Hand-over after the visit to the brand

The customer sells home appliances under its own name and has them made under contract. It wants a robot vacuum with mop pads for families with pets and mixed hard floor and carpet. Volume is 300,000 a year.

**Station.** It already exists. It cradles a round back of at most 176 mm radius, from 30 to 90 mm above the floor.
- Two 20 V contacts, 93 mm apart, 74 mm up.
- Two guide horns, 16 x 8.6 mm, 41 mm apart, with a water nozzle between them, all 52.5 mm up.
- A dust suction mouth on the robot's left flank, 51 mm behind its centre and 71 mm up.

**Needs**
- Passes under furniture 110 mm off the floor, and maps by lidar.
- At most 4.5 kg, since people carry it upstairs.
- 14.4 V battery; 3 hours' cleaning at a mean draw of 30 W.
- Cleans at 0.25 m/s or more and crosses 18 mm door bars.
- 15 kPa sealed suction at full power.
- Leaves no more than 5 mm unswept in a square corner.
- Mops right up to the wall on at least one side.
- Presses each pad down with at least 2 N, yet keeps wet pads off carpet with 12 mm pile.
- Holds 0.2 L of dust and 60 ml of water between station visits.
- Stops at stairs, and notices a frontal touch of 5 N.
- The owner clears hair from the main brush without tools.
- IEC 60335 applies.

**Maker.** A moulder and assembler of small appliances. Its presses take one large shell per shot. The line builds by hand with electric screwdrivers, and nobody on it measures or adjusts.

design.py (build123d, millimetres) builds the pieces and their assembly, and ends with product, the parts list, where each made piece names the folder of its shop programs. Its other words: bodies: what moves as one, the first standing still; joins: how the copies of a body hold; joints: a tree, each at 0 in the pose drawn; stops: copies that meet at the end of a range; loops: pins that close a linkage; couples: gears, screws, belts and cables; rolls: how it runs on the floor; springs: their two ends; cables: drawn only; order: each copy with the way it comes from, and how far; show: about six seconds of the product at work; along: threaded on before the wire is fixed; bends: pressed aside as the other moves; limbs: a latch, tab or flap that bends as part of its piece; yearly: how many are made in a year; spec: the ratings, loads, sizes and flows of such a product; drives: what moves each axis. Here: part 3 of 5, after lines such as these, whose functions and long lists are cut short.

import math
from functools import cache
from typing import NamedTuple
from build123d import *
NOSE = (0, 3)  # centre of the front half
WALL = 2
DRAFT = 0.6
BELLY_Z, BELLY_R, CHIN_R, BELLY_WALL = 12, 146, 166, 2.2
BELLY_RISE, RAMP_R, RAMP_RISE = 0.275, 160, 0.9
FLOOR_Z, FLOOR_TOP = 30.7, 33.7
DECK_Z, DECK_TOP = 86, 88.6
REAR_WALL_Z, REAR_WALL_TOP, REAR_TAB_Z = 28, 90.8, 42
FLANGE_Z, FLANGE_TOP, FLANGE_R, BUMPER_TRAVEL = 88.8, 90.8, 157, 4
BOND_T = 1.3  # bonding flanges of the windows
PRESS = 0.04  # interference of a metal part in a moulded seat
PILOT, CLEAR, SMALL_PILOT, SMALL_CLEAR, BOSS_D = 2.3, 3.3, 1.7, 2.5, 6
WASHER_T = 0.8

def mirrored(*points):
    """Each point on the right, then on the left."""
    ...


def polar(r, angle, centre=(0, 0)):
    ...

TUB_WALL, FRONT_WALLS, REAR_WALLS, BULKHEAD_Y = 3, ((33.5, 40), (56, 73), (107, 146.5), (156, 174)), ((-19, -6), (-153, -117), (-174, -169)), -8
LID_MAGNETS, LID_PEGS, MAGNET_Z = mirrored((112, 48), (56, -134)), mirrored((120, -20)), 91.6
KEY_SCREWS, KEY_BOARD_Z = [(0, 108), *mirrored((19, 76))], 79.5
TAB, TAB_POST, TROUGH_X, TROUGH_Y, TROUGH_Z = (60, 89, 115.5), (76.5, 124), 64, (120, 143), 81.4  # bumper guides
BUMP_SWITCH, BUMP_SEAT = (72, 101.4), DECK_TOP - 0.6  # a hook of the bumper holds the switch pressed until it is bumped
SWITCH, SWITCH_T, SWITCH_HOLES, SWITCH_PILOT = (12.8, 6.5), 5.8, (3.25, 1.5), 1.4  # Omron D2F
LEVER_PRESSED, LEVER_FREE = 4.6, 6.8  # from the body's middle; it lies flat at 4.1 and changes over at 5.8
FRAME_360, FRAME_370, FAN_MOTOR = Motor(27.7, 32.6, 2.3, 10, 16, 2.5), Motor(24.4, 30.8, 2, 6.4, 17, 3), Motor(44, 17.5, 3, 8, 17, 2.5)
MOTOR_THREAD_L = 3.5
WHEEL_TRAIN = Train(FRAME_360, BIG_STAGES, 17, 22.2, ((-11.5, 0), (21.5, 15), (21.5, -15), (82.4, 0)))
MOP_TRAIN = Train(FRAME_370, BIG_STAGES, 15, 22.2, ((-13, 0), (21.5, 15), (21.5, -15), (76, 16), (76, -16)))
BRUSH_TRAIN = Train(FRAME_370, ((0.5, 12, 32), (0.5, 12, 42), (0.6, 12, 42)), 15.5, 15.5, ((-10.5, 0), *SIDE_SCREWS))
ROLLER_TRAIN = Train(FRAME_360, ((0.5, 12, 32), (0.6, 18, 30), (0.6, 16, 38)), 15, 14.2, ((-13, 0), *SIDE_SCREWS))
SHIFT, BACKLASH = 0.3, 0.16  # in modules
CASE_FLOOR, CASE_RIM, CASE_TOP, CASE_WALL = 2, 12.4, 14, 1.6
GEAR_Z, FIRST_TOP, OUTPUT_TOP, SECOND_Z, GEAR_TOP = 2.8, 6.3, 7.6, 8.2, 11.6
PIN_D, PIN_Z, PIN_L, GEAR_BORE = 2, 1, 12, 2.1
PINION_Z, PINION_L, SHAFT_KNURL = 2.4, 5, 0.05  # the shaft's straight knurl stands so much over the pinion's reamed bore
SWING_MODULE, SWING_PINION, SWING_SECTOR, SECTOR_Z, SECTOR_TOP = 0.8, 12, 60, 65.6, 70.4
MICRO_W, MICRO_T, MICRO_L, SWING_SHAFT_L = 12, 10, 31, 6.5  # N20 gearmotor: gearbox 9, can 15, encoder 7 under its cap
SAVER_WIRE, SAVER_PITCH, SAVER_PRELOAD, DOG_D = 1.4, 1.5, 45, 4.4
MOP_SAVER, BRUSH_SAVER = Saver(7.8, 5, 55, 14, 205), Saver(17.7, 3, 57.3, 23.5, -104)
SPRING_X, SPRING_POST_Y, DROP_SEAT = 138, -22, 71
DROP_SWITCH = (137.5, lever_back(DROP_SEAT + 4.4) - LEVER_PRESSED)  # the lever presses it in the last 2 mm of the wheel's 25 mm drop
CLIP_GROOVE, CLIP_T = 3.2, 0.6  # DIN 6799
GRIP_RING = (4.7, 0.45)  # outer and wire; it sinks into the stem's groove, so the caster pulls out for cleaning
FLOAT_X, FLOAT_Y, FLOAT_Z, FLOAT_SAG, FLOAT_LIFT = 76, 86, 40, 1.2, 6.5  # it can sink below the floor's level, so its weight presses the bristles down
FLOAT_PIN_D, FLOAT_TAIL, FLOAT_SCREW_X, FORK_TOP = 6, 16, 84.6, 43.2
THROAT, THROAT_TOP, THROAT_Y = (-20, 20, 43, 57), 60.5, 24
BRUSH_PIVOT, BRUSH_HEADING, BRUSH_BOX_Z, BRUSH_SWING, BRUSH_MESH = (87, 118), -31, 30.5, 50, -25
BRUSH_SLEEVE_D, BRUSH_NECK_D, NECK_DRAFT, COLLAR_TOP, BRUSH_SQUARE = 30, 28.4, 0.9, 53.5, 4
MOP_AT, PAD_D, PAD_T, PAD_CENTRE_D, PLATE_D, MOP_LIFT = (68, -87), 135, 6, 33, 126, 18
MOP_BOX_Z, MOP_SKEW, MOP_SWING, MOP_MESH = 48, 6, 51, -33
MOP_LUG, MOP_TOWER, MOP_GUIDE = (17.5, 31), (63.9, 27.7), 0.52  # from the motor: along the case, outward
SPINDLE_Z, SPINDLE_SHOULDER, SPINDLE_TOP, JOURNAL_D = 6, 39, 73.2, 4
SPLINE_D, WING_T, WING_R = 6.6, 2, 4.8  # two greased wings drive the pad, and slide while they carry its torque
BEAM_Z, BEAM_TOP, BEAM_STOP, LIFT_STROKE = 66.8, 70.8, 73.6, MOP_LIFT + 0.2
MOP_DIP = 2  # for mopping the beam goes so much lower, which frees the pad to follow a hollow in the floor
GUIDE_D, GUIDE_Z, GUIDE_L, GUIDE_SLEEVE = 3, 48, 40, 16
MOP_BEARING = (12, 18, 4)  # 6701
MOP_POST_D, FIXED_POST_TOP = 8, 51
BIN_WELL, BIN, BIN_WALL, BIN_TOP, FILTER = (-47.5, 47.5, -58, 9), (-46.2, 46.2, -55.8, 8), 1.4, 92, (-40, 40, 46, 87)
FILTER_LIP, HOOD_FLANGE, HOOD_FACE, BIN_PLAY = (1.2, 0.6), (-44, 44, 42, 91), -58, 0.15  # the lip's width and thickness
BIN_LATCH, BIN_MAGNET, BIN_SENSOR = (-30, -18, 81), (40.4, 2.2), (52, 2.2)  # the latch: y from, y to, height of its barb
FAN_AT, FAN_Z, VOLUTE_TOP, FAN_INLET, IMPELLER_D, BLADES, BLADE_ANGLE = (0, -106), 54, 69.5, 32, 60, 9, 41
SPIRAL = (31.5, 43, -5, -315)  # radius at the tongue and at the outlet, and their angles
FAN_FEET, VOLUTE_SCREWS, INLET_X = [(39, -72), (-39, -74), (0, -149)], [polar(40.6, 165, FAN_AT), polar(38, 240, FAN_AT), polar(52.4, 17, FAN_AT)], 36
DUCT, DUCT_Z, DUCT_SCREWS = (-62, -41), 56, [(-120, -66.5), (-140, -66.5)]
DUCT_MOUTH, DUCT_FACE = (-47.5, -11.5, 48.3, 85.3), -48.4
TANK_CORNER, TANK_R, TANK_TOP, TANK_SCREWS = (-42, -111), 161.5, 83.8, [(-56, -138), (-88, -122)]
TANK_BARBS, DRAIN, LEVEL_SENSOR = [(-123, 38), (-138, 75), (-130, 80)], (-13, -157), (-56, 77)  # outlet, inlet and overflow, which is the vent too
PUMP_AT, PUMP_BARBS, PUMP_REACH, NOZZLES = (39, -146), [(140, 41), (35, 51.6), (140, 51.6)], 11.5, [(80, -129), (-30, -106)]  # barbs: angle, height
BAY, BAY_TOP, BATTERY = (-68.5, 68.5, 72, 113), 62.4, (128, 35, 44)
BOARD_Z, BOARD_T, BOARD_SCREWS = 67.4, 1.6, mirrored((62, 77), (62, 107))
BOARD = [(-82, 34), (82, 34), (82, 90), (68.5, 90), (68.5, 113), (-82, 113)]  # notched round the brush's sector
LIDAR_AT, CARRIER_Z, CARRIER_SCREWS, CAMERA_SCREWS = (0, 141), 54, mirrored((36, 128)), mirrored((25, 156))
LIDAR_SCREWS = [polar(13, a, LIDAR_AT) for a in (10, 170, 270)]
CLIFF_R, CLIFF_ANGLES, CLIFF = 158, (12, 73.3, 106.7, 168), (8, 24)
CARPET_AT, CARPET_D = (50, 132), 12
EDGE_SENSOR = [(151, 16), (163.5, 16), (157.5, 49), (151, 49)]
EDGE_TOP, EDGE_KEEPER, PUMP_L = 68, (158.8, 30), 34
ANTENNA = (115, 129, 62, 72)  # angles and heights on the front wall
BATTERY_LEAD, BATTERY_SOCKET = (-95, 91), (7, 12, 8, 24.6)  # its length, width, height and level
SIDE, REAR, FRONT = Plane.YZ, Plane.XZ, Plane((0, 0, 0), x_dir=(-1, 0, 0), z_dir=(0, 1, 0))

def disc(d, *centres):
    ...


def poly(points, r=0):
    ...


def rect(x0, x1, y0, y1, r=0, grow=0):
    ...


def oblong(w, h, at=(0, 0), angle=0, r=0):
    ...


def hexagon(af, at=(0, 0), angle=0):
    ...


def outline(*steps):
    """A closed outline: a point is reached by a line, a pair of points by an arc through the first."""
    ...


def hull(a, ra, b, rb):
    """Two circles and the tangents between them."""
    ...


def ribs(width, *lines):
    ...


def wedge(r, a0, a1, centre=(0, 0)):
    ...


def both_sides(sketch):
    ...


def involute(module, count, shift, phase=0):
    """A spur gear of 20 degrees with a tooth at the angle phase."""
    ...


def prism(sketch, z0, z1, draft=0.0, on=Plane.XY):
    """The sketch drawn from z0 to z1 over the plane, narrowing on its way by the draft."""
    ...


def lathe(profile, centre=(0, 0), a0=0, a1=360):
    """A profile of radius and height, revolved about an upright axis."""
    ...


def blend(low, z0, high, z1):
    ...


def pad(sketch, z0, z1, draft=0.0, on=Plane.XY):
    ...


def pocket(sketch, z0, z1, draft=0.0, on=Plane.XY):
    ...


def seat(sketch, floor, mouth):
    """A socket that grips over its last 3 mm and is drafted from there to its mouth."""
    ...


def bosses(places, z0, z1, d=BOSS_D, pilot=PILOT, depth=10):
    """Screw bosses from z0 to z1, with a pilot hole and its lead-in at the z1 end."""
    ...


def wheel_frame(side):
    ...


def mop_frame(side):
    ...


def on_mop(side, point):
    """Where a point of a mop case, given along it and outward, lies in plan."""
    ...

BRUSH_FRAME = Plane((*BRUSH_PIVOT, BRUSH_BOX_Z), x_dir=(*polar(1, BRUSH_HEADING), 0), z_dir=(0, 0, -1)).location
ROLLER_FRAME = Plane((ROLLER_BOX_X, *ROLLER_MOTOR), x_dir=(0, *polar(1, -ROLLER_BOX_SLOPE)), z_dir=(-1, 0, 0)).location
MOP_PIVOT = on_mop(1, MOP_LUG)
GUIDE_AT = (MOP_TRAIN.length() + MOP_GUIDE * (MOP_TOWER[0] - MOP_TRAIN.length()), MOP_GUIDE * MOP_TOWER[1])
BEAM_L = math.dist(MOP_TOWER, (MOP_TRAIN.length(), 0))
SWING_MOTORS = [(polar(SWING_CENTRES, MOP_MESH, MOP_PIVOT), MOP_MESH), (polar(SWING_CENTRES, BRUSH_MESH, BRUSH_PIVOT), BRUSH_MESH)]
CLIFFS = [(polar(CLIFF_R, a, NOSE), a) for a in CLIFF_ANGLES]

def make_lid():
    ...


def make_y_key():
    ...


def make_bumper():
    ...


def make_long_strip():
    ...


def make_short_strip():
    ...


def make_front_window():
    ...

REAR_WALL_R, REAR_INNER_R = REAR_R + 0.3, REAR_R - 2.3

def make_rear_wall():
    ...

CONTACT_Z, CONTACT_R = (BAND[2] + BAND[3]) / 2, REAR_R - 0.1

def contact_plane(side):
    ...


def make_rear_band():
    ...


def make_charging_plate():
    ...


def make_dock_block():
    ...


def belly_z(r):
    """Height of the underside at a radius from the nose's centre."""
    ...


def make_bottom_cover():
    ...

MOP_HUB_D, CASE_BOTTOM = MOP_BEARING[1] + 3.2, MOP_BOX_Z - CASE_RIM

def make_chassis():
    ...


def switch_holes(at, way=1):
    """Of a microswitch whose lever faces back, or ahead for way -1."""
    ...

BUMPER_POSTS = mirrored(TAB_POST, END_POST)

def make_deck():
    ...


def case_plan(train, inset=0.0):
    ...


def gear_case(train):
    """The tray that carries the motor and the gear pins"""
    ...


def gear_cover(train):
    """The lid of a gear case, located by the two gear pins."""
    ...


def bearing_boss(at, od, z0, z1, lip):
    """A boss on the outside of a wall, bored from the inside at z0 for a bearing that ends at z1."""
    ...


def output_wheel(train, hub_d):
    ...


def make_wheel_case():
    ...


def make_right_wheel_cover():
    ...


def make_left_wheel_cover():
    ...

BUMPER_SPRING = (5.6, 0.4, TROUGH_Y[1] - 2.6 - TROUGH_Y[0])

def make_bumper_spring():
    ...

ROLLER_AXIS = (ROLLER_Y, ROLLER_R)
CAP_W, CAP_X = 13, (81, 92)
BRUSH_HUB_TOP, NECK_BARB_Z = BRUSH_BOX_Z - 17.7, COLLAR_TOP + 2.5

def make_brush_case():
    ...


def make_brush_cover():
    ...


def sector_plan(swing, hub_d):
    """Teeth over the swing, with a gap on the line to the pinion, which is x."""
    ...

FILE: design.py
def sector(swing, saver, mesh, hub_d, bore):
    """It turns freely on its bore, and drives the arm by the dog under it."""
    dog = polar(saver.dog_r, saver.angle + saver.dog_angle() - mesh)
    with BuildPart() as gear:
        pad(sector_plan(swing, hub_d) + hull((0, 0), hub_d / 2 - 2, dog, DOG_D / 2 + 0.3), SECTOR_Z, SECTOR_TOP)
        pad(disc(DOG_D, dog), SECTOR_Z, saver.z + 2, 0.5)
        pocket(disc(bore), SECTOR_Z, SECTOR_TOP)
        pocket(wedge(21, -swing - 1, 7) - disc(hub_d + 1), SECTOR_TOP, SECTOR_TOP - 2.4)
    return gear.part


@cache
def make_brush_sector():
    return sector(BRUSH_SWING, BRUSH_SAVER, BRUSH_MESH, BRUSH_NECK_D + 5.6, BRUSH_NECK_D - 0.1)


@cache
def make_mop_sector():
    return sector(MOP_SWING, MOP_SAVER, MOP_MESH, 16, MOP_POST_D - 0.35)


@cache
def make_brush_lever():
    """Keyed and snapped on the arm's neck, it hangs the arm on the chassis's collar and carries the arm's dog"""
    dog, foot = BRUSH_SAVER.dog(-1), COLLAR_TOP + 3
    with BuildPart() as lever:
        pad(disc(2 * BRUSH_SAVER.coil_r + SAVER_WIRE) + hull((0, 0), 12, dog, DOG_D / 2 + 0.6), COLLAR_TOP, foot, 1)  # the swing spring lies on it
        pad(disc(BRUSH_NECK_D + 3.6), foot, SECTOR_Z - 0.3, 1)
        pad(disc(DOG_D + 0.1, dog), foot, SECTOR_Z - 0.3, DRAFT)
        pocket(disc(BRUSH_NECK_D + 0.06) - Rot(Z=BRUSH_HEADING) * rect(-16, -12.9, -1.98, 1.98), COLLAR_TOP, foot)
        pocket(disc(BRUSH_NECK_D + 0.3), SECTOR_Z, foot, DRAFT)
        r = BRUSH_NECK_D / 2
        barb = [(r + 0.5, COLLAR_TOP + 0.3), (r + 0.03, COLLAR_TOP + 0.3), (r - 0.45, NECK_BARB_Z - 0.4), (r - 0.45, NECK_BARB_Z), (r + 0.5, NECK_BARB_Z)]
        add([lathe(barb, a0=a - 9, a1=a + 9) for a in (BRUSH_HEADING + 90, BRUSH_HEADING - 90)])
    return lever.part


def saver_legs(saver):
    """The lower and the upper leg: where it leaves the coil, and its tip."""
    ends = ((saver.angle + saver.leg_angle(), -90, saver.z), (saver.angle - saver.leg_angle(), 90, saver.top()))
    return [[(*at, z) for at in (polar(saver.coil_r, a), polar(saver.leg(), a + turn, polar(saver.coil_r, a)))] for a, turn, z in ends]


def saver_spring(saver):
    r = SAVER_WIRE / 2
    with BuildPart() as spring:
        pad(disc(2 * (saver.coil_r + r + 0.02)) - disc(2 * (saver.coil_r - r - 0.02)), saver.z - r - 0.02, saver.top() + r + 0.02)
        add([Solid.make_cylinder(r, saver.leg(), Plane(root, z_dir=Vector(tip) - Vector(root))) for root, tip in saver_legs(saver)])
    return spring.part


@cache
def make_mop_swing_spring():
    return saver_spring(MOP_SAVER)


@cache
def make_brush_swing_spring():
    return saver_spring(BRUSH_SAVER)


def d_shaft(d):
    return disc(d) & rect(-2, 2, -2, d - 2)


@cache
def make_swing_pinion():
    with BuildPart() as pinion:
        pad(involute(SWING_MODULE, SWING_PINION, SHIFT), 0, 5)
        pocket(d_shaft(2.96), 0, 5)
    return pinion.part


# ---- Mops ----
MOP_END = (MOP_TRAIN.length(), 0)
RIGHT_LUG, RIGHT_TOWER, RIGHT_GUIDE = [(x, -y) for x, y in (MOP_LUG, MOP_TOWER, GUIDE_AT)]
TOWER_ROOF, MOP_BEARINGS = CASE_RIM - MICRO_L, (CASE_FLOOR - 4, CASE_RIM + 4)


def tower_plan(wall):
    return oblong(MICRO_W + 2 * wall, MICRO_T + 2 * wall, RIGHT_TOWER, r=0.5 + wall)


def lead_slot():
    return oblong(4, 4.5, (RIGHT_TOWER[0] - 7, RIGHT_TOWER[1] - 2))


def mop_case(tube_top):
    """The right case, with the tube for its post, the lift motor's socket and the guide rod's boss"""
    with BuildPart() as case:
        add(gear_case(MOP_TRAIN))
        web = hull(RIGHT_LUG, 6.3, (24, -8), 13) - case_plan(MOP_TRAIN, 1)
        pad(web, 0, 2.6)
        pad(ribs(2.2, (RIGHT_LUG, (21.3, -16.6))), 2.6, CASE_RIM - 2, DRAFT)
        pad(disc(13.4, RIGHT_LUG), 2.6, CASE_RIM, DRAFT)
        pad(disc(13.4, RIGHT_LUG), 2.6, MOP_BOX_Z - tube_top, DRAFT)
        pad(tower_plan(1.8), CASE_RIM, TOWER_ROOF - 0.9, DRAFT)
        pad(disc(7, RIGHT_GUIDE), 0, MOP_BOX_Z - BEAM_STOP + GUIDE_SLEEVE + MOP_DIP, DRAFT)  # the beam's lower stop
        seat(tower_plan(-PRESS), TOWER_ROOF, CASE_RIM)  # the motor is shut in between the roof and the cover
        pocket(disc(4.6, RIGHT_TOWER), TOWER_ROOF, TOWER_ROOF - 1)
        pocket(lead_slot(), CASE_RIM, 4, DRAFT)
        pocket(disc(GUIDE_D - 0.03, RIGHT_GUIDE), MOP_BOX_Z - BEAM_Z, MOP_BOX_Z - GUIDE_Z)
        pocket(disc(MOP_POST_D + 0.25, RIGHT_LUG), CASE_RIM, MOP_BOX_Z - tube_top, DRAFT)
        bearing_boss(MOP_END, MOP_BEARING[1], CASE_FLOOR, MOP_BEARINGS[0], 0.9)
    return case.part


@cache
def make_right_mop_case():
    dog = tuple((mop_frame(1).inverse() * Pos(*MOP_PIVOT) * Pos(*MOP_SAVER.dog(-1))).position)[:2]
    way, seat_z = math.degrees(math.atan2(dog[1] - RIGHT_LUG[1], dog[0] - RIGHT_LUG[0])), MOP_BOX_Z - MOP_SAVER.z + SAVER_WIRE / 2 + 0.1
    with BuildPart() as case:
        add(mop_case(SECTOR_Z - 0.1))
        pad(disc(DOG_D + 0.2, dog), 0, MOP_BOX_Z - SECTOR_Z + 0.3, 0.5)  # the arm's dog, and three ribs on which the swing spring lies
        pad(ribs(2, (polar(5.5, way, RIGHT_LUG), dog)), 0, seat_z, DRAFT)
        pad(ribs(2, *((polar(5.5, a, RIGHT_LUG), polar(MOP_SAVER.coil_r + 1, a, RIGHT_LUG)) for a in (way + 120, way - 120))), 2.6, seat_z, DRAFT)
    return case.part


@cache
def make_left_mop_case():
    with BuildPart() as case:
        add(mop_case(FIXED_POST_TOP))
        mirror(about=Plane.XZ, mode=Mode.REPLACE)
    return case.part


@cache
def make_right_mop_cover():
    with BuildPart() as cover:
        add(gear_cover(MOP_TRAIN))
        pad(tower_plan(1.8), CASE_RIM, CASE_TOP)
        bearing_boss(MOP_END, MOP_BEARING[1], CASE_RIM, MOP_BEARINGS[1], 0.9)
    return cover.part


@cache
def make_left_mop_cover():
    with BuildPart() as cover:
        add(make_right_mop_cover())
        mirror(about=Plane.XZ, mode=Mode.REPLACE)
    return cover.part


def spline_section(play=0.0):
    return disc(SPLINE_D + 2 * play) + oblong(2 * (WING_R + play), WING_T + 2 * play, r=0.4)


@cache
def make_mop_gear():
    (z0, z1), r = MOP_BEARINGS, MOP_BEARING[0] / 2 + 0.01
    with BuildPart() as gear:
        output_wheel(MOP_TRAIN, 13.6)
        add(lathe([(0, z0 - 0.4), (r - 0.2, z0 - 0.4), (r, z0 + 1.3), (r, CASE_FLOOR + 0.1), (6.7, CASE_FLOOR + 0.1), (6.8, GEAR_Z), (6.8, OUTPUT_TOP), (6.7, CASE_RIM - 0.1), (r, CASE_RIM - 0.1),
                   (r, z1 - 1.3), (r - 0.2, z1 + 0.4), (0, z1 + 0.4)]))
        for end in (z0 - 0.4, z1 + 0.4):
            pocket(spline_section(0.08), OUTPUT_TOP, end, -0.5)
    return gear.part


SPINDLE_GROOVE, SPINDLE_HEAD = BEAM_Z + 0.8 + 4, SPINDLE_Z + 1


def spindle_profile():
    r, head = JOURNAL_D / 2 - 0.01, SPLINE_D / 2
    return [(0, SPINDLE_Z), (head - 0.3, SPINDLE_Z), (head, SPINDLE_Z + 0.3), (head, SPINDLE_HEAD), (r, SPINDLE_HEAD), (r, SPINDLE_TOP - 0.2), (r - 0.2, SPINDLE_TOP), (0, SPINDLE_TOP)]


@cache
def make_mop_spindle():
    with BuildPart() as spindle:
        add(lathe(spindle_profile()))
        pocket(disc(JOURNAL_D + 1) - disc(CLIP_GROOVE), SPINDLE_GROOVE, SPINDLE_GROOVE + CLIP_T + 0.05)
    return spindle.part


@cache
def make_mop_spline():
    with BuildPart() as spline:
        pad(spline_section(), SPINDLE_HEAD, SPINDLE_SHOULDER)
        add(lathe([(0, SPINDLE_HEAD), (WING_R - 0.9, SPINDLE_HEAD), (WING_R + 0.4, SPINDLE_HEAD + 1.3), (WING_R + 0.4, SPINDLE_SHOULDER), (0, SPINDLE_SHOULDER)], a0=90, a1=450), mode=Mode.INTERSECT)
        pocket(disc(JOURNAL_D - 0.02), SPINDLE_HEAD, SPINDLE_SHOULDER)
    return spline.part


def barb_windows():
    return [wedge(4.5 - PRESS / 2, a - 22, a + 22) - disc(7.4) for a in (90, 270)]


@cache
def make_lift_beam():
    guide, nut, seat_top = (MOP_GUIDE * BEAM_L, 0), (BEAM_L, 0), BEAM_TOP + 0.8
    barb = [(4.5, seat_top), (4.5, seat_top + 0.05), (4.15, seat_top + 0.05), (4.15, seat_top + 0.3), (4.7, BEAM_STOP - 0.6), (6.1, BEAM_STOP - 0.6), (6.2, seat_top)]
    with BuildPart() as beam:
        pad(hull((0, 0), 6.2, nut, 4.4) - disc(4, nut), BEAM_STOP - 4, BEAM_TOP)
        pad(hull((0, 0), 6.2, guide, 4.6), BEAM_STOP - 4, BEAM_TOP - 2.4)
        pad(disc(12.4), BEAM_TOP - 2.4, BEAM_Z)
        pad(disc(12.4), BEAM_TOP, seat_top)
        pad(hull(guide, 3.2, nut, 4.4), BEAM_TOP, BEAM_STOP)  # meets the deck's hood at the top of the stroke
        pad(disc(6.4, guide), BEAM_TOP - 2.4, BEAM_STOP - GUIDE_SLEEVE, DRAFT)
        pocket(disc(9 - PRESS), seat_top, BEAM_Z + 0.8)
        pocket([disc(7.6), disc(5, nut)], BEAM_Z, BEAM_STOP)
        pocket(disc(GUIDE_D + 0.15, guide), BEAM_STOP - GUIDE_SLEEVE, BEAM_STOP)
        pocket(barb_windows(), BEAM_Z, BEAM_Z + 0.8)
        add([lathe(barb, a0=a - 20, a1=a + 20) for a in (90, 270)])  # they hold the bearing down against the pad's thrust
    return beam.part


PLATE_TOP, PLATE_HUB_TOP, PLATE_HUB_D, WINDOW_R = PAD_T + 3.6, 12.3, 13, (30, 48)


@cache
def make_mop_plate():
    web, (r0, r1) = PAD_T + 2.2, WINDOW_R
    with BuildPart() as plate:
        pad(disc(PLATE_D), PAD_T, PLATE_TOP, 8)
        pocket(disc(PLATE_D - 5.4), PLATE_TOP, web, 8)
        pad(disc(40) - disc(37.2), web, PLATE_HUB_TOP, 1)  # lands on the chassis before the mop spring is solid
        pad(disc(2 * r1 + 3.2) - disc(2 * r1), web, PLATE_TOP, 8)  # the water drips through windows straight on the cloth, inside this dam
        pocket(disc(2 * r1) - disc(2 * r0) - [oblong(PLATE_D, 3, angle=45 * k) for k in range(4)], web, PAD_T, 2)
        pad([oblong(PLATE_D / 2 - 8, 1.3, polar(PLATE_D / 4 + 2, 45 * k), 45 * k) for k in range(8)], web, PLATE_TOP)
        pad(disc(PLATE_HUB_D), PAD_T, PLATE_HUB_TOP, DRAFT)
        pad(disc(11.4), PAD_T, SPINDLE_Z - 4, DRAFT)
        pocket(spline_section(0.08), SPINDLE_Z, PLATE_HUB_TOP, -DRAFT)
        pocket(disc(6.1), SPINDLE_Z, SPINDLE_Z - 3)
    return plate.part


@cache
def make_pad_centre():
    r = PAD_CENTRE_D / 2
    with BuildPart() as centre:
        add(lathe([(0, 0.8), (r - 1, 0.8), ((r - 0.35, 1.1), (r - 0.1, 1.8)), (r, PAD_T), (r - 1.3, PAD_T), (r - 1.4, 2), (7.1, 2), (7, PAD_T), (5.95, PAD_T), (5.72, PAD_T - 0.6), (5.68, 2), (0, 2)]))
    return centre.part


@cache
def make_mop_pad():
    """Chenille pile on a hook-and-loop back, drawn as the spring presses it: free, it is 2 mm thicker."""
    r, nubs, nub = PAD_D / 2, [], blend(hexagon(3.9), 0.7, hexagon(0.9), 0)
    for ring in range(10):
        radius = PAD_CENTRE_D / 2 + 3.4 + 4.7 * ring
        count = round(2 * math.pi * radius / 4.8)
        nubs += [Pos(*polar(radius, a)) * Rot(Z=a) * nub for a in (360 * (k + ring / 2) / count for k in range(count))]
    fringe = poly([polar(radius, 4.5 * (k + turn)) for k in range(80) for radius, turn in ((r - 3, 0), (r, 0.32), (r, 0.68))])
    with BuildPart() as cloth:
        pad(fringe - disc(PAD_CENTRE_D + 1), 0.7, PAD_T - 1.4)
        pad(disc(PLATE_D + 1) - disc(PAD_CENTRE_D + 1), PAD_T - 1.4, PAD_T)
        add(nubs, clean=False)
    return cloth.part


# ---- Dust bin ----
BIN_Z, FLAP_PORT, BIN_RAMP = FLOOR_TOP, (-42, -21, 54, 80), 14.6  # the floor rises to the emptying port
FILTER_Y, FILTER_T, PLEATS = BIN[2], 12, 39
BIN_PIN_HOLE = PIN_D - 0.01  # the spring pin gives, not the clear plastic
BIN_HINGE, BIN_LUGS, BIN_LID_Z, BIN_OPEN = (BIN[0] - 3.8, BIN_TOP), ((-52, -46), (4, -2)), BIN_TOP + 1, 120  # each lug's outer and inner face


def filter_port(reach):
    """The opening that grips the filter, and the rebate for its lip."""
    return prism(rect(*FILTER, 1, -0.08), -BIN[2] - 4, reach, on=REAR) + prism(rect(*FILTER, 2, FILTER_LIP[0] + 0.2), -FILTER_Y - FILTER_LIP[1], reach, on=REAR)


def under_ramp(lift):
    x, z = BIN[0] + BIN_RAMP + 0.4, BIN_Z + lift
    return prism(poly([(x + 5, z - 5), (x - 25, z + 25), (x - 25, z - 5)]), -70, 70, on=REAR)


def bin_lands(reach=0):
    """Upright faces on the drafted left, rear and front walls, which squeeze the seals evenly; with a reach, the room in front of them too."""
    y0, y1, z0, _ = DUCT_MOUTH
    land = lambda face, way, low: poly([(face + way * reach, BIN_TOP), (face + way * reach, low - 2.5 * bool(reach)), (face - way, low - 2.5), (face - way, BIN_TOP)])
    return [prism(land(BIN[0], -1, z0), -y1, -y0, on=REAR), prism(land(BIN[2], -1, FILTER[2] - 3), BIN[0] + 3.1, BIN[1] - 3.1, on=SIDE),
            prism(land(BIN[3], 1, THROAT[2] - 4), THROAT[0] - 4, THROAT[1] + 4, on=SIDE)]


@cache
def make_dust_bin():
    (hx, hz), (y0, y1, barb_z) = BIN_HINGE, BIN_LATCH
    with BuildPart() as box:
        pad(rect(*BIN, 3), BIN_TOP, BIN_Z + 2, DRAFT)
        inset = (BIN_TOP - BIN_Z - 2) * math.tan(math.radians(DRAFT))
        pad(rect(*BIN, 3 - inset, -inset), BIN_Z + 2, BIN_Z, 32)  # leads it past the seals and the bellows
        add(bin_lands())
        add(under_ramp(0), mode=Mode.SUBTRACT)
        for outer, inner in BIN_LUGS:
            pad(disc(4.4, BIN_HINGE) + rect(hx, BIN[0] + 1, hz - 2.2, hz), -outer, -inner, on=REAR)
        pad(rect(BIN[1] - 1, BIN[1] + 1, y0, y1), BIN_TOP, barb_z, DRAFT)  # the latch's ledge
        add(prism(rect(*BIN, 1.6, -BIN_WALL), BIN_TOP, BIN_Z + 1.6, DRAFT) - under_ramp(2), mode=Mode.SUBTRACT)
        pad(disc(8.6, BIN_MAGNET), BIN_Z + 1, BIN_Z + 4.4, 1)
        pocket(disc(6.1, BIN_MAGNET), BIN_Z, BIN_Z + 3.1)
        pocket(disc(BIN_PIN_HOLE, BIN_HINGE), -BIN[2], -BIN[3], on=REAR)
        pocket(rect(*THROAT, 2), BIN[3] - 4, BIN[3] + 1, on=FRONT)
        add(filter_port(-BIN[2] + 1), mode=Mode.SUBTRACT)
        pocket(rect(*FLAP_PORT, 1.5), BIN[0] + 4, BIN[0] - 1, on=SIDE)
    return box.part


def finger_wells(grow):
    return both_sides(rect(4, 22, -26, -2, 6 + grow, grow))


def lid_lugs():
    """They lie inside the bin's, and their heels meet its wall when the lid stands open."""
    return [rect(BIN_HINGE[0] - 4.2, BIN[0] - 0.7, inner + way * 0.3, inner + way * 5.3) for (_, inner), way in zip(BIN_LUGS, (1, -1))]


def latch_hole():
    return prism(rect(BIN[1] + 0.2, BIN[1] + 1.3, BIN_LATCH[0] - 0.3, BIN_LATCH[1] + 0.3), BIN_LATCH[2], BIN_LID_Z + BIN_WALL, -DRAFT)


@cache
def make_bin_lid():
    (y0, y1, barb_z), x, top = BIN_LATCH, BIN[1] + 1.3, BIN_LID_Z + BIN_WALL
    latch = poly([(x, top), (x, barb_z), (x - 1.05, barb_z), (x - 1.05, barb_z - 0.4), (x + 0.3, barb_z - 3), (x + 1.2, barb_z - 3), (x + 1.5, BIN_LID_Z), (x + 1.5, top)])
    with BuildPart() as lid:
        pad([rect(*BIN, 3.8, 0.8), rect(BIN[1], x + 1.5, y0 - 2.5, y1 + 2.5), *lid_lugs()], BIN_LID_Z, top)
        pad(lid_lugs(), BIN_LID_Z, BIN_HINGE[1] - 2)
        pocket(disc(PIN_D + 0.2, BIN_HINGE), -BIN[2], -BIN[3], on=REAR)
        add(prism(latch, -y0, -y1, on=REAR) & prism(rect(0, 60, y0, y1), BIN_LID_Z, barb_z - 3, DRAFT))
        add(latch_hole(), mode=Mode.SUBTRACT)
        pad(finger_wells(1.5), BIN_LID_Z, BIN_LID_Z - 9, 2)
        pocket(finger_wells(0), top, BIN_LID_Z - 7.5, 2)
    return lid.part


@cache
def make_filter():
    """300 cm2 of pleated paper in a frame; it is pushed out from inside the open bin"""
    x0, x1, z0, z1 = FILTER
    with BuildPart() as cartridge:
        pad(rect(*FILTER, 1) - rect(*FILTER, 0, -1.2), 0, FILTER_T, on=FRONT)
        pad(rect(*FILTER, 2, FILTER_LIP[0]) - rect(*FILTER, 0, -1.2), 0, FILTER_LIP[1], on=FRONT)
        folds = [(x0 + 1 + (x1 - x0 - 2) * k / (2 * PLEATS), 0.2 + 10 * (k % 2)) for k in range(2 * PLEATS + 1)]
        pad(poly([*folds, *[(x, y + 1.6) for x, y in reversed(folds)]]), z0 + 1, z1 - 1)
    return cartridge.part


class Blank(NamedTuple):
    """A flat piece from a steel-rule die, with a window if it has a border."""
    w: float
    h: float
    t: float
    r: float
    border: float = 0


# The foam seals are squeezed by a quarter to a third
FILTER_SEAL, DUCT_SEAL, BIN_GASKET = Blank(86, 47, 3, 3, 4.5), Blank(36, 37, 3, 2, 3.3), Blank(BIN[1] - BIN[0] + 1, BIN[3] - BIN[2] + 1, 1.5, 3.5, 3.2)
# The inlet's flap hangs from its upper edge and opens to the fan's draught; the emptying flap is a reed, fast at its front edge, which the station sucks open
INLET_FLAP, EMPTYING_FLAP, FLAP_ROOT = Blank(46, 22, 0.5, 2), Blank(28, 29, 0.25, 1.5), 3.5
LEAN, INLET_Z = math.tan(math.radians(DRAFT)), THROAT[2] - 2 + INLET_FLAP.h / 2
INLET_FLAP_ON = Plane((0, BIN[3] - BIN_WALL - LEAN * (BIN_TOP - INLET_Z), INLET_Z), x_dir=(1, 0, 0), z_dir=(0, -1, LEAN))
EMPTYING_FLAP_ON = Plane((BIN[0], FLAP_PORT[0] - 1.6 + EMPTYING_FLAP.w / 2, (FLAP_PORT[2] + FLAP_PORT[3]) / 2), x_dir=(0, 1, 0), z_dir=(-1, 0, 0))


def flat_piece(blank, on=Plane.XY):
    w, h, t, r, border = blank
    with BuildPart() as piece:
        pad(oblong(w, h, r=r), 0, t, on=on)
        if border:
            pocket(oblong(w - 2 * border, h - 2 * border, r=1), 0, t, on=on)
    return piece.part


@cache
def make_filter_seal():
    return flat_piece(FILTER_SEAL)


@cache
def make_duct_seal():
    return flat_piece(DUCT_SEAL)


@cache
def make_bin_gasket():
    return flat_piece(BIN_GASKET)


@cache
def make_inlet_flap():
    return flat_piece(INLET_FLAP, INLET_FLAP_ON)


@cache
def make_emptying_flap():
    return flat_piece(EMPTYING_FLAP, EMPTYING_FLAP_ON)


BATTERY_FOAM = (100, 12, 3)


@cache
def make_battery_foam():
    w, d, t = BATTERY_FOAM
    with BuildPart() as foam:
        pad(oblong(w, d, r=3), 0, t)
    return foam.part


def duct_plan(inset):
    """A wide mouth in which the flap opens, a neck past the mop's motor, and the run to the rear wall."""
    (y0, y1, _, _), (v0, v1), slant, face = DUCT_MOUTH, DUCT, 0.41 * inset, DUCT_FACE - inset if inset else DUCT_FACE + 1
    corners = [(face, y1 - inset), (-61.5 + inset, y1 - inset), (-61.5 + inset, v1 + 8 - slant), (-69.5 + slant, v1 - inset), (-180, v1 - inset), (-180, v0 + inset),
               (-62.4 - slant, v0 + inset), (-50.4 - inset, v0 + 12 + slant), (-50.4 - inset, y0 + inset), (face, y0 + inset)]
    return poly(corners) & disc(2 * (REAR_INNER_R + 3 * inset))


def under_duct(lift):
    """Its floor climbs from the mouth over the mop case's post."""
    return prism(poly([(-40, 40), (-40, DUCT_MOUTH[2] + lift), (-62, DUCT_MOUTH[2] + lift), (-92, DUCT_Z + lift), (-190, DUCT_Z + lift), (-190, 40)]), -10, 90, on=REAR)


def duct_window():
    return rect(*DUCT_MOUTH, 1, -DUCT_SEAL.border)


@cache
def make_emptying_duct():
    """A channel from the bin's flap to the rear wall, closed above by the deck"""
    with BuildPart() as duct:
        add(prism(duct_plan(0), DUCT_MOUTH[2], DECK_Z - 0.1, DRAFT) - under_duct(0))
        pad([oblong(8.6, 10, (x, y + 0.8), r=2) for x, y in DUCT_SCREWS], DUCT_Z, DUCT_Z + WALL)
        add(prism(duct_plan(1.5), DECK_Z, DUCT_MOUTH[2], DRAFT) - under_duct(1.6), mode=Mode.SUBTRACT)
        pocket(rect(DUCT_FACE, -40, -60, 0), DUCT_MOUTH[2], DECK_Z)
        pocket(duct_window(), DUCT_FACE, DUCT_FACE - 2.4, on=SIDE)
        pocket(disc(CLEAR, *DUCT_SCREWS), DUCT_Z, DUCT_Z + WALL)
    return duct.part


# ---- Fan ----
VOLUTE_FLOOR, IMPELLER_Z, BLADE_TOP, HOOD_Z = FAN_Z + WALL, 59, 66.5, VOLUTE_TOP + 1.6


def volute_plan(grow):
    """An Archimedean spiral from the tongue, and the exhaust duct, which ends short of the vents so that the air spreads over them all."""
    r0, r1, a0, a1 = SPIRAL
    spiral = [polar(r0 + grow + (r1 - r0) * k / 12, a0 - 4 * grow + (a1 - a0 + 4 * grow) * k / 12, FAN_AT) for k in range(13)]
    outer, inner = polar(100, -45, spiral[-1]), polar(90, -47, polar(grow, -137, polar(r0, a0, FAN_AT)))
    tongue = spiral[0]
    plan = outline(tongue, *((spiral[k], spiral[k + 1]) for k in range(1, 12, 2)), outer, inner)
    return plan & disc(2 * (REAR_INNER_R - 10 + (0 if grow else 3)))


def fan_foot(at):
    way = math.degrees(math.atan2(at[1] - FAN_AT[1], at[0] - FAN_AT[0]))
    return hull(at, 5.4, polar(-12, way, at), 6.5), hull(at, 3.2, polar(8, way, at), 2.5)


def fan_plate_plan():
    return volute_plan(1.8) + [fan_foot(p)[0] for p in FAN_FEET] + disc(6.4, *VOLUTE_SCREWS) - [fan_foot(p)[1] for p in FAN_FEET]


def fan_plate_holes():
    """Diameter and place of each."""
    return [(FAN_MOTOR.boss + 0.1, FAN_AT), *((FAN_MOTOR.thread + 0.3, (FAN_AT[0] + x, FAN_AT[1] + y)) for x, y in FAN_MOTOR.holes()), *((SMALL_CLEAR, at) for at in VOLUTE_SCREWS)]


@cache
def make_fan_plate():
    """The volute's floor carries the motor, and gives its 22 W to the fan's air"""
    with BuildPart() as plate:
        pad(fan_plate_plan(), 0, WALL)
        pocket([disc(d, at) for d, at in fan_plate_holes()], 0, WALL)
    return plate.part


HOOD_BACK = HOOD_FACE - 4.2


def inlet_plan(inset, y=HOOD_BACK):
    return outline((INLET_X - inset, y), (-INLET_X + inset, y), polar(20 - inset, 192, FAN_AT), (polar(20 - inset, 270, FAN_AT), polar(20 - inset, 348, FAN_AT)))


@cache
def make_volute():
    with BuildPart() as volute:
        pad(volute_plan(1.8), VOLUTE_TOP, VOLUTE_FLOOR, DRAFT)
        bosses(VOLUTE_SCREWS, VOLUTE_TOP, VOLUTE_FLOOR, 5, SMALL_PILOT, 6)
        pocket(volute_plan(0), VOLUTE_FLOOR, VOLUTE_TOP, DRAFT)
        pad(volute_plan(1.8) + inlet_plan(0) + disc(5, *VOLUTE_SCREWS), VOLUTE_TOP, HOOD_Z)
        add(lathe([(0, VOLUTE_TOP), (FAN_INLET / 2, VOLUTE_TOP), (FAN_INLET / 2, VOLUTE_TOP + 0.6), (FAN_INLET / 2 + 1, HOOD_Z), (0, HOOD_Z)], FAN_AT), mode=Mode.SUBTRACT)
        pad(disc(2 * SPIRAL[0] - 0.6, FAN_AT) - disc(2 * SPIRAL[0] - 3.2, FAN_AT), VOLUTE_TOP, VOLUTE_TOP - 1.2)
    return volute.part


HOOD_TOP, GRILLE_PITCH, GRILLE_SLOTS = DECK_Z - 0.3, 5, 13

def hood_windows():
    """The tray behind the filter, and the slots of the grille that keeps fingers and crumbs from the fan when the bin is out."""
    slots = [oblong(GRILLE_PITCH - 1.2, HOOD_TOP - 2 - HOOD_Z, (GRILLE_PITCH * (k - (GRILLE_SLOTS - 1) / 2), (HOOD_TOP - 2 + HOOD_Z) / 2)) for k in range(GRILLE_SLOTS)]
    return [prism(rect(*FILTER, 1, -1.2), HOOD_FACE + 1, HOOD_BACK + 1.7, on=FRONT), *prism(slots, HOOD_FACE, HOOD_BACK - 0.5, on=FRONT)]


@cache
def make_inlet_hood():
    x0, x1, z0, z1 = HOOD_FLANGE
    with BuildPart() as hood_:
        pad(inlet_plan(0, HOOD_BACK + 1), HOOD_Z, HOOD_TOP, DRAFT)
        for end in (z0, z1):
            pad(rect(x0, x1, HOOD_BACK, HOOD_FACE + 1), HOOD_Z, end, DRAFT)
        pocket(rect(x0, x1, z0, z1), HOOD_FACE, HOOD_FACE + 1, on=FRONT)
        pocket(inlet_plan(1.7), HOOD_Z, HOOD_TOP - 1.5, DRAFT)
        add(hood_windows(), mode=Mode.SUBTRACT)
    return hood_.part


def blade(angle):
    """A backward-curved blade that keeps its angle to the circle."""
    r0, r1 = FAN_INLET / 2 - 2, IMPELLER_D / 2 - 0.2
    line = lambda side: [polar(r, angle + math.degrees(math.log(r / r0) / math.tan(math.radians(BLADE_ANGLE)) + side * 0.95 / r)) for r in (r0, (r0 + r1) / 2, r1)]
    a, b = line(1), line(-1)
    return outline(a[0], (a[1], a[2]), b[2], (b[1], b[0]))


@cache
def make_impeller():
    with BuildPart() as impeller:
        add(lathe([(1.48, IMPELLER_Z - 1.2), (3.6, IMPELLER_Z - 1.2), (3.7, IMPELLER_Z), (IMPELLER_D / 2, IMPELLER_Z), (IMPELLER_D / 2, IMPELLER_Z + 1.4), (5.5, IMPELLER_Z + 1.4), (3.4, IMPELLER_Z + 3), (2.8, BLADE_TOP - 1), (1.48, BLADE_TOP - 1)]))
        pad([blade(360 * k / BLADES) for k in range(BLADES)], IMPELLER_Z + 1.4, BLADE_TOP, DRAFT)
        add([s & prism(disc(FAN_INLET - 0.04), BLADE_TOP, BLADE_TOP + 1.2) for s in prism([blade(360 * k / BLADES) for k in range(BLADES)], IMPELLER_Z + 1.4, BLADE_TOP + 1.2, DRAFT)])  # steps that centre the shroud
        pad(disc(IMPELLER_D) - disc(IMPELLER_D - 3), IMPELLER_Z, IMPELLER_Z - 1.2)  # stock that the balancer notches, with the rotor on its motor, to G2.5
    return impeller.part


@cache
def make_impeller_shroud():
    r = FAN_INLET / 2
    with BuildPart() as shroud:
        add(lathe([(r, BLADE_TOP), (IMPELLER_D / 2, BLADE_TOP), (IMPELLER_D / 2, BLADE_TOP + 1.2), (r + 1.3, BLADE_TOP + 1.2), (r + 1.2, VOLUTE_TOP - 0.5), (r, VOLUTE_TOP - 0.5)]))
    return shroud.part


# ---- Water ----
def tank_plan(inset):
    face = (disc(2 * (TANK_R - inset)) & rect(-200, TANK_CORNER[0] - inset, -200, TANK_CORNER[1] - inset)).faces()[0]
    return face.fillet_2d(4 - inset, face.vertices())


@cache
def make_water_tank():
    x = TANK_CORNER[0]
    with BuildPart() as tank:
        pad(tank_plan(0), TANK_TOP, FLOOR_TOP, DRAFT)
        pad(disc(3.4, *TANK_BARBS), x - 1.2, x + 5, 2, SIDE)
        pocket(tank_plan(1.5), TANK_TOP, FLOOR_TOP + 1.5, DRAFT)
        pad(disc(BOSS_D, *TANK_SCREWS), FLOOR_TOP + 1, FLOOR_TOP + 10, DRAFT)
        pocket(disc(PILOT, *TANK_SCREWS), FLOOR_TOP, FLOOR_TOP + 8.5)
        pocket(disc(1.4, *TANK_BARBS), x - 3, x + 5, on=SIDE)
    return tank.part


@cache
def make_tank_lid():
    with BuildPart() as lid:
        pad(tank_plan(0), TANK_TOP, TANK_TOP + 1.5)
        pad(tank_plan(1.6) - tank_plan(2.8), TANK_TOP, TANK_TOP - 2)
    return lid.part


# ---- Front sensors and boards ----
def carrier_plan():
    return rect(-42, 42, LIDAR_AT[1] - 25, 180, 3) & disc(2 * (CHIN_R - 1), NOSE)


@cache
def make_sensor_carrier():
    """The table for lidar and camera, with the dark funnel behind the lidar."""
    funnel = lambda r: outline(polar(r, -30, LIDAR_AT), polar(45, 60, polar(r, -30, LIDAR_AT)), polar(45, 120, polar(r, 210, LIDAR_AT)), polar(r, 210, LIDAR_AT), (polar(r, 270, LIDAR_AT), polar(r, -30, LIDAR_AT)))
    with BuildPart() as carrier:
        pad(carrier_plan() - disc(13, *mirrored((50, 122))), CARRIER_Z, CARRIER_Z + WALL)
        pad((funnel(24.4) - (Pos(Y=0.01) * funnel(22.6))) & carrier_plan(), CARRIER_Z + WALL, DECK_Z - 1, DRAFT)
        pocket([disc(CLEAR, *CARRIER_SCREWS), disc(SMALL_CLEAR, *CAMERA_SCREWS, *LIDAR_SCREWS)], CARRIER_Z, CARRIER_Z + WALL)
        pocket(oblong(4, 8, (0, LIDAR_AT[1] - 23)), DECK_Z, CARRIER_Z + 4, DRAFT)
    return carrier.part


@cache
def make_main_board():
    with BuildPart() as board:
        pad(poly(BOARD, 3) - disc(2.7, *BOARD_SCREWS), 0, BOARD_T)
    return board.part


KEY_BOARD = [(-31, 54), (31, 54), (31, 112), (-31, 112)]


@cache
def make_key_board():
    with BuildPart() as board:
        pad(poly(KEY_BOARD, 3) - disc(2.7, *KEY_SCREWS), 0, BOARD_T)
    return board.part


SINK_W, SINK_L, SINK_BASE, SINK_FIN, SINK_FINS = 34, 50, 2, 3.4, 9


def sink_section():
    pitch = (SINK_W - 1.4) / (SINK_FINS - 1)
    fins = [p for k in range(SINK_FINS) for x in [-SINK_W / 2 + k * pitch] for p in ((x, SINK_BASE), (x, SINK_BASE + SINK_FIN), (x + 1.4, SINK_BASE + SINK_FIN), (x + 1.4, SINK_BASE))]
    return [(-SINK_W / 2, 0), *fins[1:-1], (SINK_W / 2, 0)]


@cache
def make_heat_sink():
    with BuildPart() as sink:
        pad(poly(sink_section()), -SINK_L / 2, SINK_L / 2, on=SIDE)
    return sink.part


# ---- Bought parts, to their catalogue sizes ----
def turned(profile):
    with BuildPart() as part:
        add(lathe(profile))
    return part.part


def ring(bore, outer, z0, z1):
    return turned([(bore / 2, z0), (outer / 2, z0), (outer / 2, z1), (bore / 2, z1)])


def block(sketch, z0, z1):
    with BuildPart() as part:
        pad(sketch, z0, z1)
    return part.part


def pan_screw(d, length, head_d, head_h, point):
    with BuildPart() as screw:
        add(lathe([(0, -length), (0.1 * d if point > 1 else d / 2 - point, -length), (d / 2, -length + point), (d / 2, 0), (head_d / 2, 0), (head_d / 2, 0.55 * head_h), (0.32 * head_d, head_h), (0, head_h)]))
        pocket(oblong(0.5 * head_d, 0.12 * head_d) + oblong(0.12 * head_d, 0.5 * head_d), head_h, 0.5 * head_h)
    return screw.part


@cache
def make_screw():
    return pan_screw(2.9, 9.5, 5.5, 2.4, 2.3)


@cache
def make_long_screw():
    return pan_screw(2.9, 13, 5.5, 2.4, 2.3)


@cache
def make_small_screw():
    return pan_screw(2.2, 6.5, 4.2, 1.8, 1.75)


@cache
def make_motor_screw():
    return pan_screw(2.5, 5, 5, 2.1, 0.3)


@cache
def make_small_motor_screw():
    return pan_screw(3, 5, 5.6, 2.4, 0.3)


@cache
def make_switch_screw():
    return pan_screw(1.8, 10, 3.4, 1.3, 0.3)


@cache
def make_case_screw():
    with BuildPart() as screw:
        add(lathe([(0, -6.5), (0.2, -6.5), (1.1, -4.8), (1.1, -1), (2, -0.1), (2, 0), (0, 0)]))
        pocket(oblong(2.2, 0.5) + oblong(0.5, 2.2), 0, -0.7)
    return screw.part


@cache
def make_washer():
    return ring(3.2, 9, 0, WASHER_T)


@cache
def make_wide_washer():
    return ring(3.2, 15, 0, WASHER_T)


def dowel(d, length):
    return turned([(0, 0), (d / 2 - 0.2, 0), (d / 2, 0.2), (d / 2, length - 0.2), (d / 2 - 0.2, length), (0, length)])


@cache
def make_e_clip():
    return block(disc(7) - disc(CLIP_GROOVE) - poly([(0, -1.35), (4, -1.6), (4, 1.6), (0, 1.35)]), 0, CLIP_T)


@cache
def make_grip_ring():
    outer, wire = GRIP_RING
    with BuildPart() as ring_:
        add(Solid.revolve(Plane.XZ.location * disc(wire, ((outer - wire) / 2, wire / 2)).face(), 300, Axis.Z))
    return ring_.part


@cache
def make_magnet():
    return dowel(6, 3)


def bearing(bore, outer, width):
    """Inner and outer ring."""
    split = bore + (outer - bore) / 3
    return ring(bore, split - 0.06, 0, width), ring(split, outer, 0, width)


def motor_can(motor, encoder=0, tabs=True):
    d, length, shaft, boss, _, thread = motor
    with BuildPart() as can:
        add(lathe([(shaft / 2 + 0.02, 1.6), (boss / 2, 1.6), (boss / 2, 0), (d / 2 - 0.6, 0), (d / 2, -0.6), (d / 2, -length), (4, -length), (4, -length - 1.5), (0, -length - 1.5), (0, -length + 0.2),
                   (shaft / 2 + 0.02, -length + 0.2), (shaft / 2 + 0.02, -length + 4), (0.35 * d + 0.3, -length + 4), (0.35 * d + 0.3, -4), (shaft / 2 + 0.02, -4)]))
        pocket(disc(thread, *motor.holes()), 0, -MOTOR_THREAD_L)
        if tabs:
            pad([oblong(2, 0.5, (0, way * 0.36 * d)) for way in (1, -1)], -length, -length - 2)
        if encoder:
            pad(disc(d - 5), -length - 1.5, -length - 3)
            pad(disc(14), -length - 3, -length - encoder)
    return can.part


def motor_rotor(motor, reach, knurl=0):
    d, length, r = motor.d, motor.length, motor.shaft / 2
    end = [(r, PINION_Z), (r + knurl / 2, PINION_Z + 0.2)] if knurl else []
    return turned([(0, -length + 0.4), (r, -length + 0.4), (r, -length + 4.2), (0.15 * d, -length + 4.2), (0.15 * d, -length + 7), (0.35 * d, -length + 7), (0.35 * d, -5), (0.15 * d, -5), (0.15 * d, -4.2),
                   (r, -4.2), *end, (r + knurl / 2, reach - 0.2), (r - 0.2, reach), (0, reach)])


FAN_LEAD = (70, 25.5, FAN_Z - 8)  # angle, radius and height of its terminal block


@cache
def make_fan_motor():
    angle, reach, z = FAN_LEAD
    with BuildPart() as motor:
        add(motor_can(FAN_MOTOR, tabs=False))
        pad(oblong(5, 9, polar(reach - 2.5, angle), angle), z - FAN_Z - 3, z - FAN_Z + 3)
    return motor.part


@cache
def make_micro_gearmotor():
    with BuildPart() as motor:
        pad(oblong(MICRO_W, MICRO_T, r=0.5), 0, -9)
        pad(disc(MICRO_W) & oblong(MICRO_W, MICRO_T), -9, -24)
        pad(oblong(MICRO_W, MICRO_T, r=0.5), -24, -MICRO_L)
        pad(disc(4), 0, 0.7)
        pocket(disc(3.05), 0.7, -6)
    return motor.part


@cache
def make_swing_shaft():
    with BuildPart() as shaft:
        pad(disc(3), -5.9, 0.8)
        pad(d_shaft(3), 0.8, SWING_SHAFT_L)
    return shaft.part


LIFT_SCREW_L = BEAM_STOP + LIFT_STROKE - 0.4 - CASE_BOTTOM - MICRO_L


@cache
def make_lift_screw():
    return turned([(0, -5.9), (1.5, -5.9), (1.5, 0.9), (2, 0.9), (2, LIFT_SCREW_L), (0, LIFT_SCREW_L)])


@cache
def make_microswitch():
    with BuildPart() as switch:
        pad(oblong(*SWITCH) - disc(2, *switch_holes((0, 0))), 0, SWITCH_T)
        pad([oblong(0.9, 3, (x, 4.7)) for x in (-5.08, 0, 5.08)], 2.7, 3.1)
        pad(oblong(1.6, 0.6, (-5.4, -3.5)), 1.4, 4.4)
    return switch.part


@cache
def make_switch_lever():
    """As it stands free."""
    return block(poly([(-6.2, -3.8), (-4.6, -3.8), (6.4, 0.3 - LEVER_FREE), (6.4, -LEVER_FREE), (-4.6, -4.1), (-6.2, -4.1)]), 1.4, 4.4)


@cache
def make_rocker_switch():
    with BuildPart() as switch:
        pad(oblong(19, 12.7), 0, -11)
        pad(oblong(21, 15), 0, 2)
        pad([oblong(0.8, 4.8, (x, 0)) for x in (-3.5, 3.5)], -11, -17.1)
        pad(poly([(-8.3, 2), (8.3, 2), (8.3, 5.1), (0, 3.1), (-8.3, 3.1)]), -5, 5, on=REAR)
    return switch.part


@cache
def make_key_switch():
    return block(oblong(6, 6), 0, 2.6) - block(disc(3.1), 1, 2.6)


@cache
def make_battery():
    w, d, h = BATTERY
    with BuildPart() as pack:
        pad(rect(-d / 2, d / 2, 0, h, 3), -w / 2, w / 2, on=SIDE)
        length, width, height, z = BATTERY_SOCKET  # keyed and latched, so the pack comes out under the bottom cover
        pad(oblong(width, height, (0, z - BELLY_Z - BELLY_WALL)), -w / 2, -w / 2 - length, on=SIDE)
    return pack.part


LIDAR_Z = CARRIER_Z + WALL


@cache
def make_lidar_base():
    with BuildPart() as base:
        add(lathe([(0, 0), (21, 0), (21, 7), (5, 7), (5, 15), (0, 15)]))
        pocket(disc(SMALL_PILOT, *((x - LIDAR_AT[0], y - LIDAR_AT[1]) for x, y in LIDAR_SCREWS)), 0, 5.5)
    return base.part


@cache
def make_lidar_head():
    with BuildPart() as head:
        add(lathe([(5.05, 7.3), (19.5, 7.3), (19.5, 24), (18, 25.5), (0, 25.5), (0, 15.05), (5.05, 15.05)]))
        pocket(disc(9, (-5.5, 17), (5.5, 17)), 15, 21, on=FRONT)
    return head.part


@cache
def make_camera_unit():
    with BuildPart() as camera:
        pad(rect(-34, 34, 150, 161.5, 2), CARRIER_Z, CARRIER_Z - 12)
        pad([disc(8, (0, CARRIER_Z - 6)), disc(6, *mirrored((28, CARRIER_Z - 6)))], 161.5, 163, on=FRONT)
        pocket(disc(SMALL_PILOT, *CAMERA_SCREWS), CARRIER_Z, CARRIER_Z - 5.5)
    return camera.part


@cache
def make_edge_sensor():
    (x0, y0), (x1, y1) = EDGE_SENSOR[1:3]
    with BuildPart() as sensor:
        pad(poly(EDGE_SENSOR, 1) - hull(CLIFFS[0][0], 2.5, (145, CLIFFS[0][0][1]), 2.6), FLOOR_TOP, EDGE_TOP)  # a groove for the cliff sensor's lead
        pocket(ribs(2, ((x0 - 0.4, y0 + 2.5), (x1 + 0.4, y1 - 2.5))), FLOOR_TOP + 4, EDGE_TOP - 5)  # its pane lies back in a frame
    return sensor.part


@cache
def make_cliff_sensor():
    face = [(r - CLIFF_R, belly_z(r) + 0.6) for r in (CLIFF_R - 5, RAMP_R, CLIFF_R + 5)]
    lip_z = belly_z(CLIFF_R - CLIFF[0] / 2) + BELLY_WALL + 0.3
    with BuildPart() as sensor:
        pad(oblong(*CLIFF, r=1), FLOOR_Z, BELLY_Z)
        pocket(poly([*face, (5, 0), (-5, 0)]), -13, 13, on=REAR)
        pad(oblong(3, 12, (-CLIFF[0] / 2, 0)), lip_z, lip_z + 1.5)  # the bottom cover closes under this lip
    return sensor.part


@cache
def make_carpet_sensor():
    r, collar = CARPET_D / 2, BELLY_Z + BELLY_WALL + 0.2  # the bottom cover closes under the collar
    return turned([(0, BELLY_Z + 1), (r, BELLY_Z + 1), (r, collar), (r + 1.5, collar), (r + 1.5, collar + 1.5), (r, collar + 1.5), (r, FLOOR_Z), (0, FLOOR_Z)])


@cache
def make_pump():
    with BuildPart() as pump:
        pad(disc(16), 0, PUMP_L)
        for angle, z in PUMP_BARBS:
            pad(disc(3.4, (0, z - FLOOR_TOP)), 7, PUMP_REACH, on=Plane((0, 0, 0), x_dir=(*polar(1, angle + 90), 0), z_dir=(*polar(1, angle), 0)))
        pad(oblong(4, 3), PUMP_L, PUMP_L + 2)
    return pump.part


@cache
def make_refill_valve():
    """A socket for the station's nozzle, along y, and an upright barb."""
    with BuildPart() as valve:
        pad(disc(5.94), -1.5, 7, on=FRONT)
        pad(disc(9), 1.6, 2.6, on=FRONT)
        pocket(disc(2), -1.5, 5, on=FRONT)
        pad(disc(3.4, (0, 4.6)), 0, 8)
        pocket(disc(1.6, (0, 4.6)), 0, 8)
    return valve.part


def inside_front_wall(z):
    return CHIN_R - 0.2 - TUB_WALL + (z - FLOOR_TOP) * math.tan(math.radians(DRAFT))


@cache
def make_antenna():
    a0, a1, z0, z1 = ANTENNA
    with BuildPart() as antenna:
        add(lathe([(inside_front_wall(z) - t, z) for z, t in ((z0, 0), (z1, 0), (z1, 0.5), (z0, 0.5))], a0=a0, a1=a1))
    return antenna.part


@cache
def make_grommet():
    return turned([(2, -2), (4.5, -2), (4.5, 0), (3.2, 0), (3.2, 2), (4.5, 2), (4.5, 4), (2, 4)])


@cache
def make_fan_sleeve():
    """It carries the screw's load through the grommet."""
    return turned([(1.55, -2), (2, -2), (2, 4), (4, 4), (4, 4.5), (1.55, 4.5)])


# ---- Places ----
SIDES = (1, -1)
FLIP = Rot(X=180)
WHEELS = [wheel_frame(side) for side in SIDES]
MOPS = [mop_frame(side) for side in SIDES]
BOXES = [*((f, WHEEL_TRAIN) for f in WHEELS), *((f, MOP_TRAIN) for f in MOPS), (BRUSH_FRAME, BRUSH_TRAIN), (ROLLER_FRAME, ROLLER_TRAIN)]


def boxes_with(motor):
    return [box for box in BOXES if box[1].motor == motor]


def shafts(k, boxes, z=0):
    """Axis k of these gearboxes: 0 is the motor's, 3 the output."""
    return [frame * Pos(train.axes()[k], 0, z) for frame, train in boxes]


def spots(points, z):
    return [Pos(x, y, z) for x, y in points]


SPINDLES = [Pos(side * MOP_AT[0], MOP_AT[1]) * Rot(Z=-90 - side * MOP_SKEW) for side in SIDES]
TOWERS, GUIDES = [on_mop(side, MOP_TOWER) for side in SIDES], [on_mop(side, GUIDE_AT) for side in SIDES]
BEAMS = [place * Rot(Z=side * math.degrees(math.atan2(MOP_TOWER[1], MOP_TOWER[0] - MOP_TRAIN.length()))) for side, place in zip(SIDES, SPINDLES)]
LIFTS = [frame * Pos(MOP_TOWER[0], -side * MOP_TOWER[1], CASE_RIM - MICRO_L) * FLIP for side, frame in zip(SIDES, MOPS)]
SWINGS = [Pos(*at, FLOOR_TOP + MICRO_L) * Rot(Z=angle) for at, angle in SWING_MOTORS]
ROLLER = Plane((0, *ROLLER_AXIS), x_dir=(0, *polar(1, -43)), z_dir=(-1, 0, 0)).location
ROLLER_RIGHT = Plane((0, *ROLLER_AXIS), x_dir=(0, 1, 0), z_dir=(1, 0, 0)).location
FAN = Pos(*FAN_AT, FAN_Z)
SWITCHES = [Pos(*DROP_SWITCH, DROP_SEAT + SWITCH_T) * FLIP, Pos(-DROP_SWITCH[0], DROP_SWITCH[1], DROP_SEAT) * Rot(Z=180),
            Pos(*BUMP_SWITCH, BUMP_SEAT), Pos(-BUMP_SWITCH[0], BUMP_SWITCH[1], BUMP_SEAT + SWITCH_T) * Rot(Y=180)]
BOARD_TOP, KEY_BOARD_TOP, BAY_Y = BOARD_Z + BOARD_T, KEY_BOARD_Z + BOARD_T, (BAY[2] + BAY[3]) / 2
RECEIVER = (0, -REAR_INNER_R + BOND_T - LEAN * (CONTACT_Z - REAR_TAB_Z), CONTACT_Z)

if __name__ == "__main__":
    big_bearing, thin_bearing, small_bearing = bearing(8, 16, 5), bearing(*MOP_BEARING), bearing(4, 9, 4)
    wheel_motor, wheel_rotor = motor_can(FRAME_360, encoder=6), motor_rotor(FRAME_360, PINION_Z + PINION_L, SHAFT_KNURL)
    small_motor, small_rotor = motor_can(FRAME_370), motor_rotor(FRAME_370, PINION_Z + PINION_L, SHAFT_KNURL)
    gear_pin, guide_rod, lift_nut = dowel(PIN_D, PIN_L), dowel(GUIDE_D, GUIDE_L), ring(4, 5, -4, 0)
    axle_bearings = shafts(3, [*BOXES[:2], BOXES[5]], -3)
    mop_bearings = [place for box in BOXES[2:4] for z in (MOP_BEARINGS[0], CASE_RIM) for place in shafts(3, [box], z)]
    small_bearings = [*(place * Pos(Z=BEAM_Z + 0.8) for place in SPINDLES), ROLLER_RIGHT * Pos(Z=CAP_X[0] + 1)]
    pivot_tops = [Pos(*MOP_PIVOT, SECTOR_TOP + 0.2), Pos(-MOP_PIVOT[0], MOP_PIVOT[1], FIXED_POST_TOP)]
    washers, wide_washers = spots(mirrored((FLOAT_SCREW_X, FLOAT_Y)), FORK_TOP), [*spots(BUMPER_POSTS, FLANGE_TOP + 0.2), *pivot_tops]
    assembly = Compound(children=[
        Pos() * make_chassis(),  # Chassis-1
        Pos() * make_bottom_cover(),  # Bottom cover-1
        Pos() * make_rear_wall(),  # Rear wall-1
        Pos() * make_deck(),  # Deck-1
        Pos() * make_lid(),  # Lid-1
        Pos() * make_y_key(),  # Y key-1
        Pos() * make_bumper(),  # Bumper-1
        Pos() * make_long_strip(),  # Long bumper strip-1
        Pos() * make_short_strip(),  # Short bumper strip-1
        Pos() * make_front_window(),  # Front window-1
        Pos() * make_rear_band(),  # Rear window band-1
        Pos() * make_dock_block(),  # Dock block-1
        *[contact_plane(side).location * make_charging_plate() for side in SIDES],  # Charging plate
        *[Pos(side * TROUGH_X, TROUGH_Y[0], TROUGH_Z + BUMPER_SPRING[0] / 2) * Rot(X=-90) * make_bumper_spring() for side in SIDES],  # Bumper spring
        *[place * make_magnet() for z in (MAGNET_Z, MAGNET_Z - 3) for place in spots(LID_MAGNETS, z)],  # Lid magnet
        *[place * make_wheel_case() for place in WHEELS],  # Wheel arm
        WHEELS[0] * make_right_wheel_cover(),  # Right arm cover-1
        WHEELS[1] * make_left_wheel_cover(),  # Left arm cover-1
        MOPS[0] * make_right_mop_case(),  # Right mop case-1
        MOPS[1] * make_left_mop_case(),  # Left mop case-1
        MOPS[0] * make_right_mop_cover(),  # Right mop cover-1
        MOPS[1] * make_left_mop_cover(),  # Left mop cover-1
        BRUSH_FRAME * make_brush_case(),  # Brush arm-1
        BRUSH_FRAME * make_brush_cover(),  # Brush arm cover-1
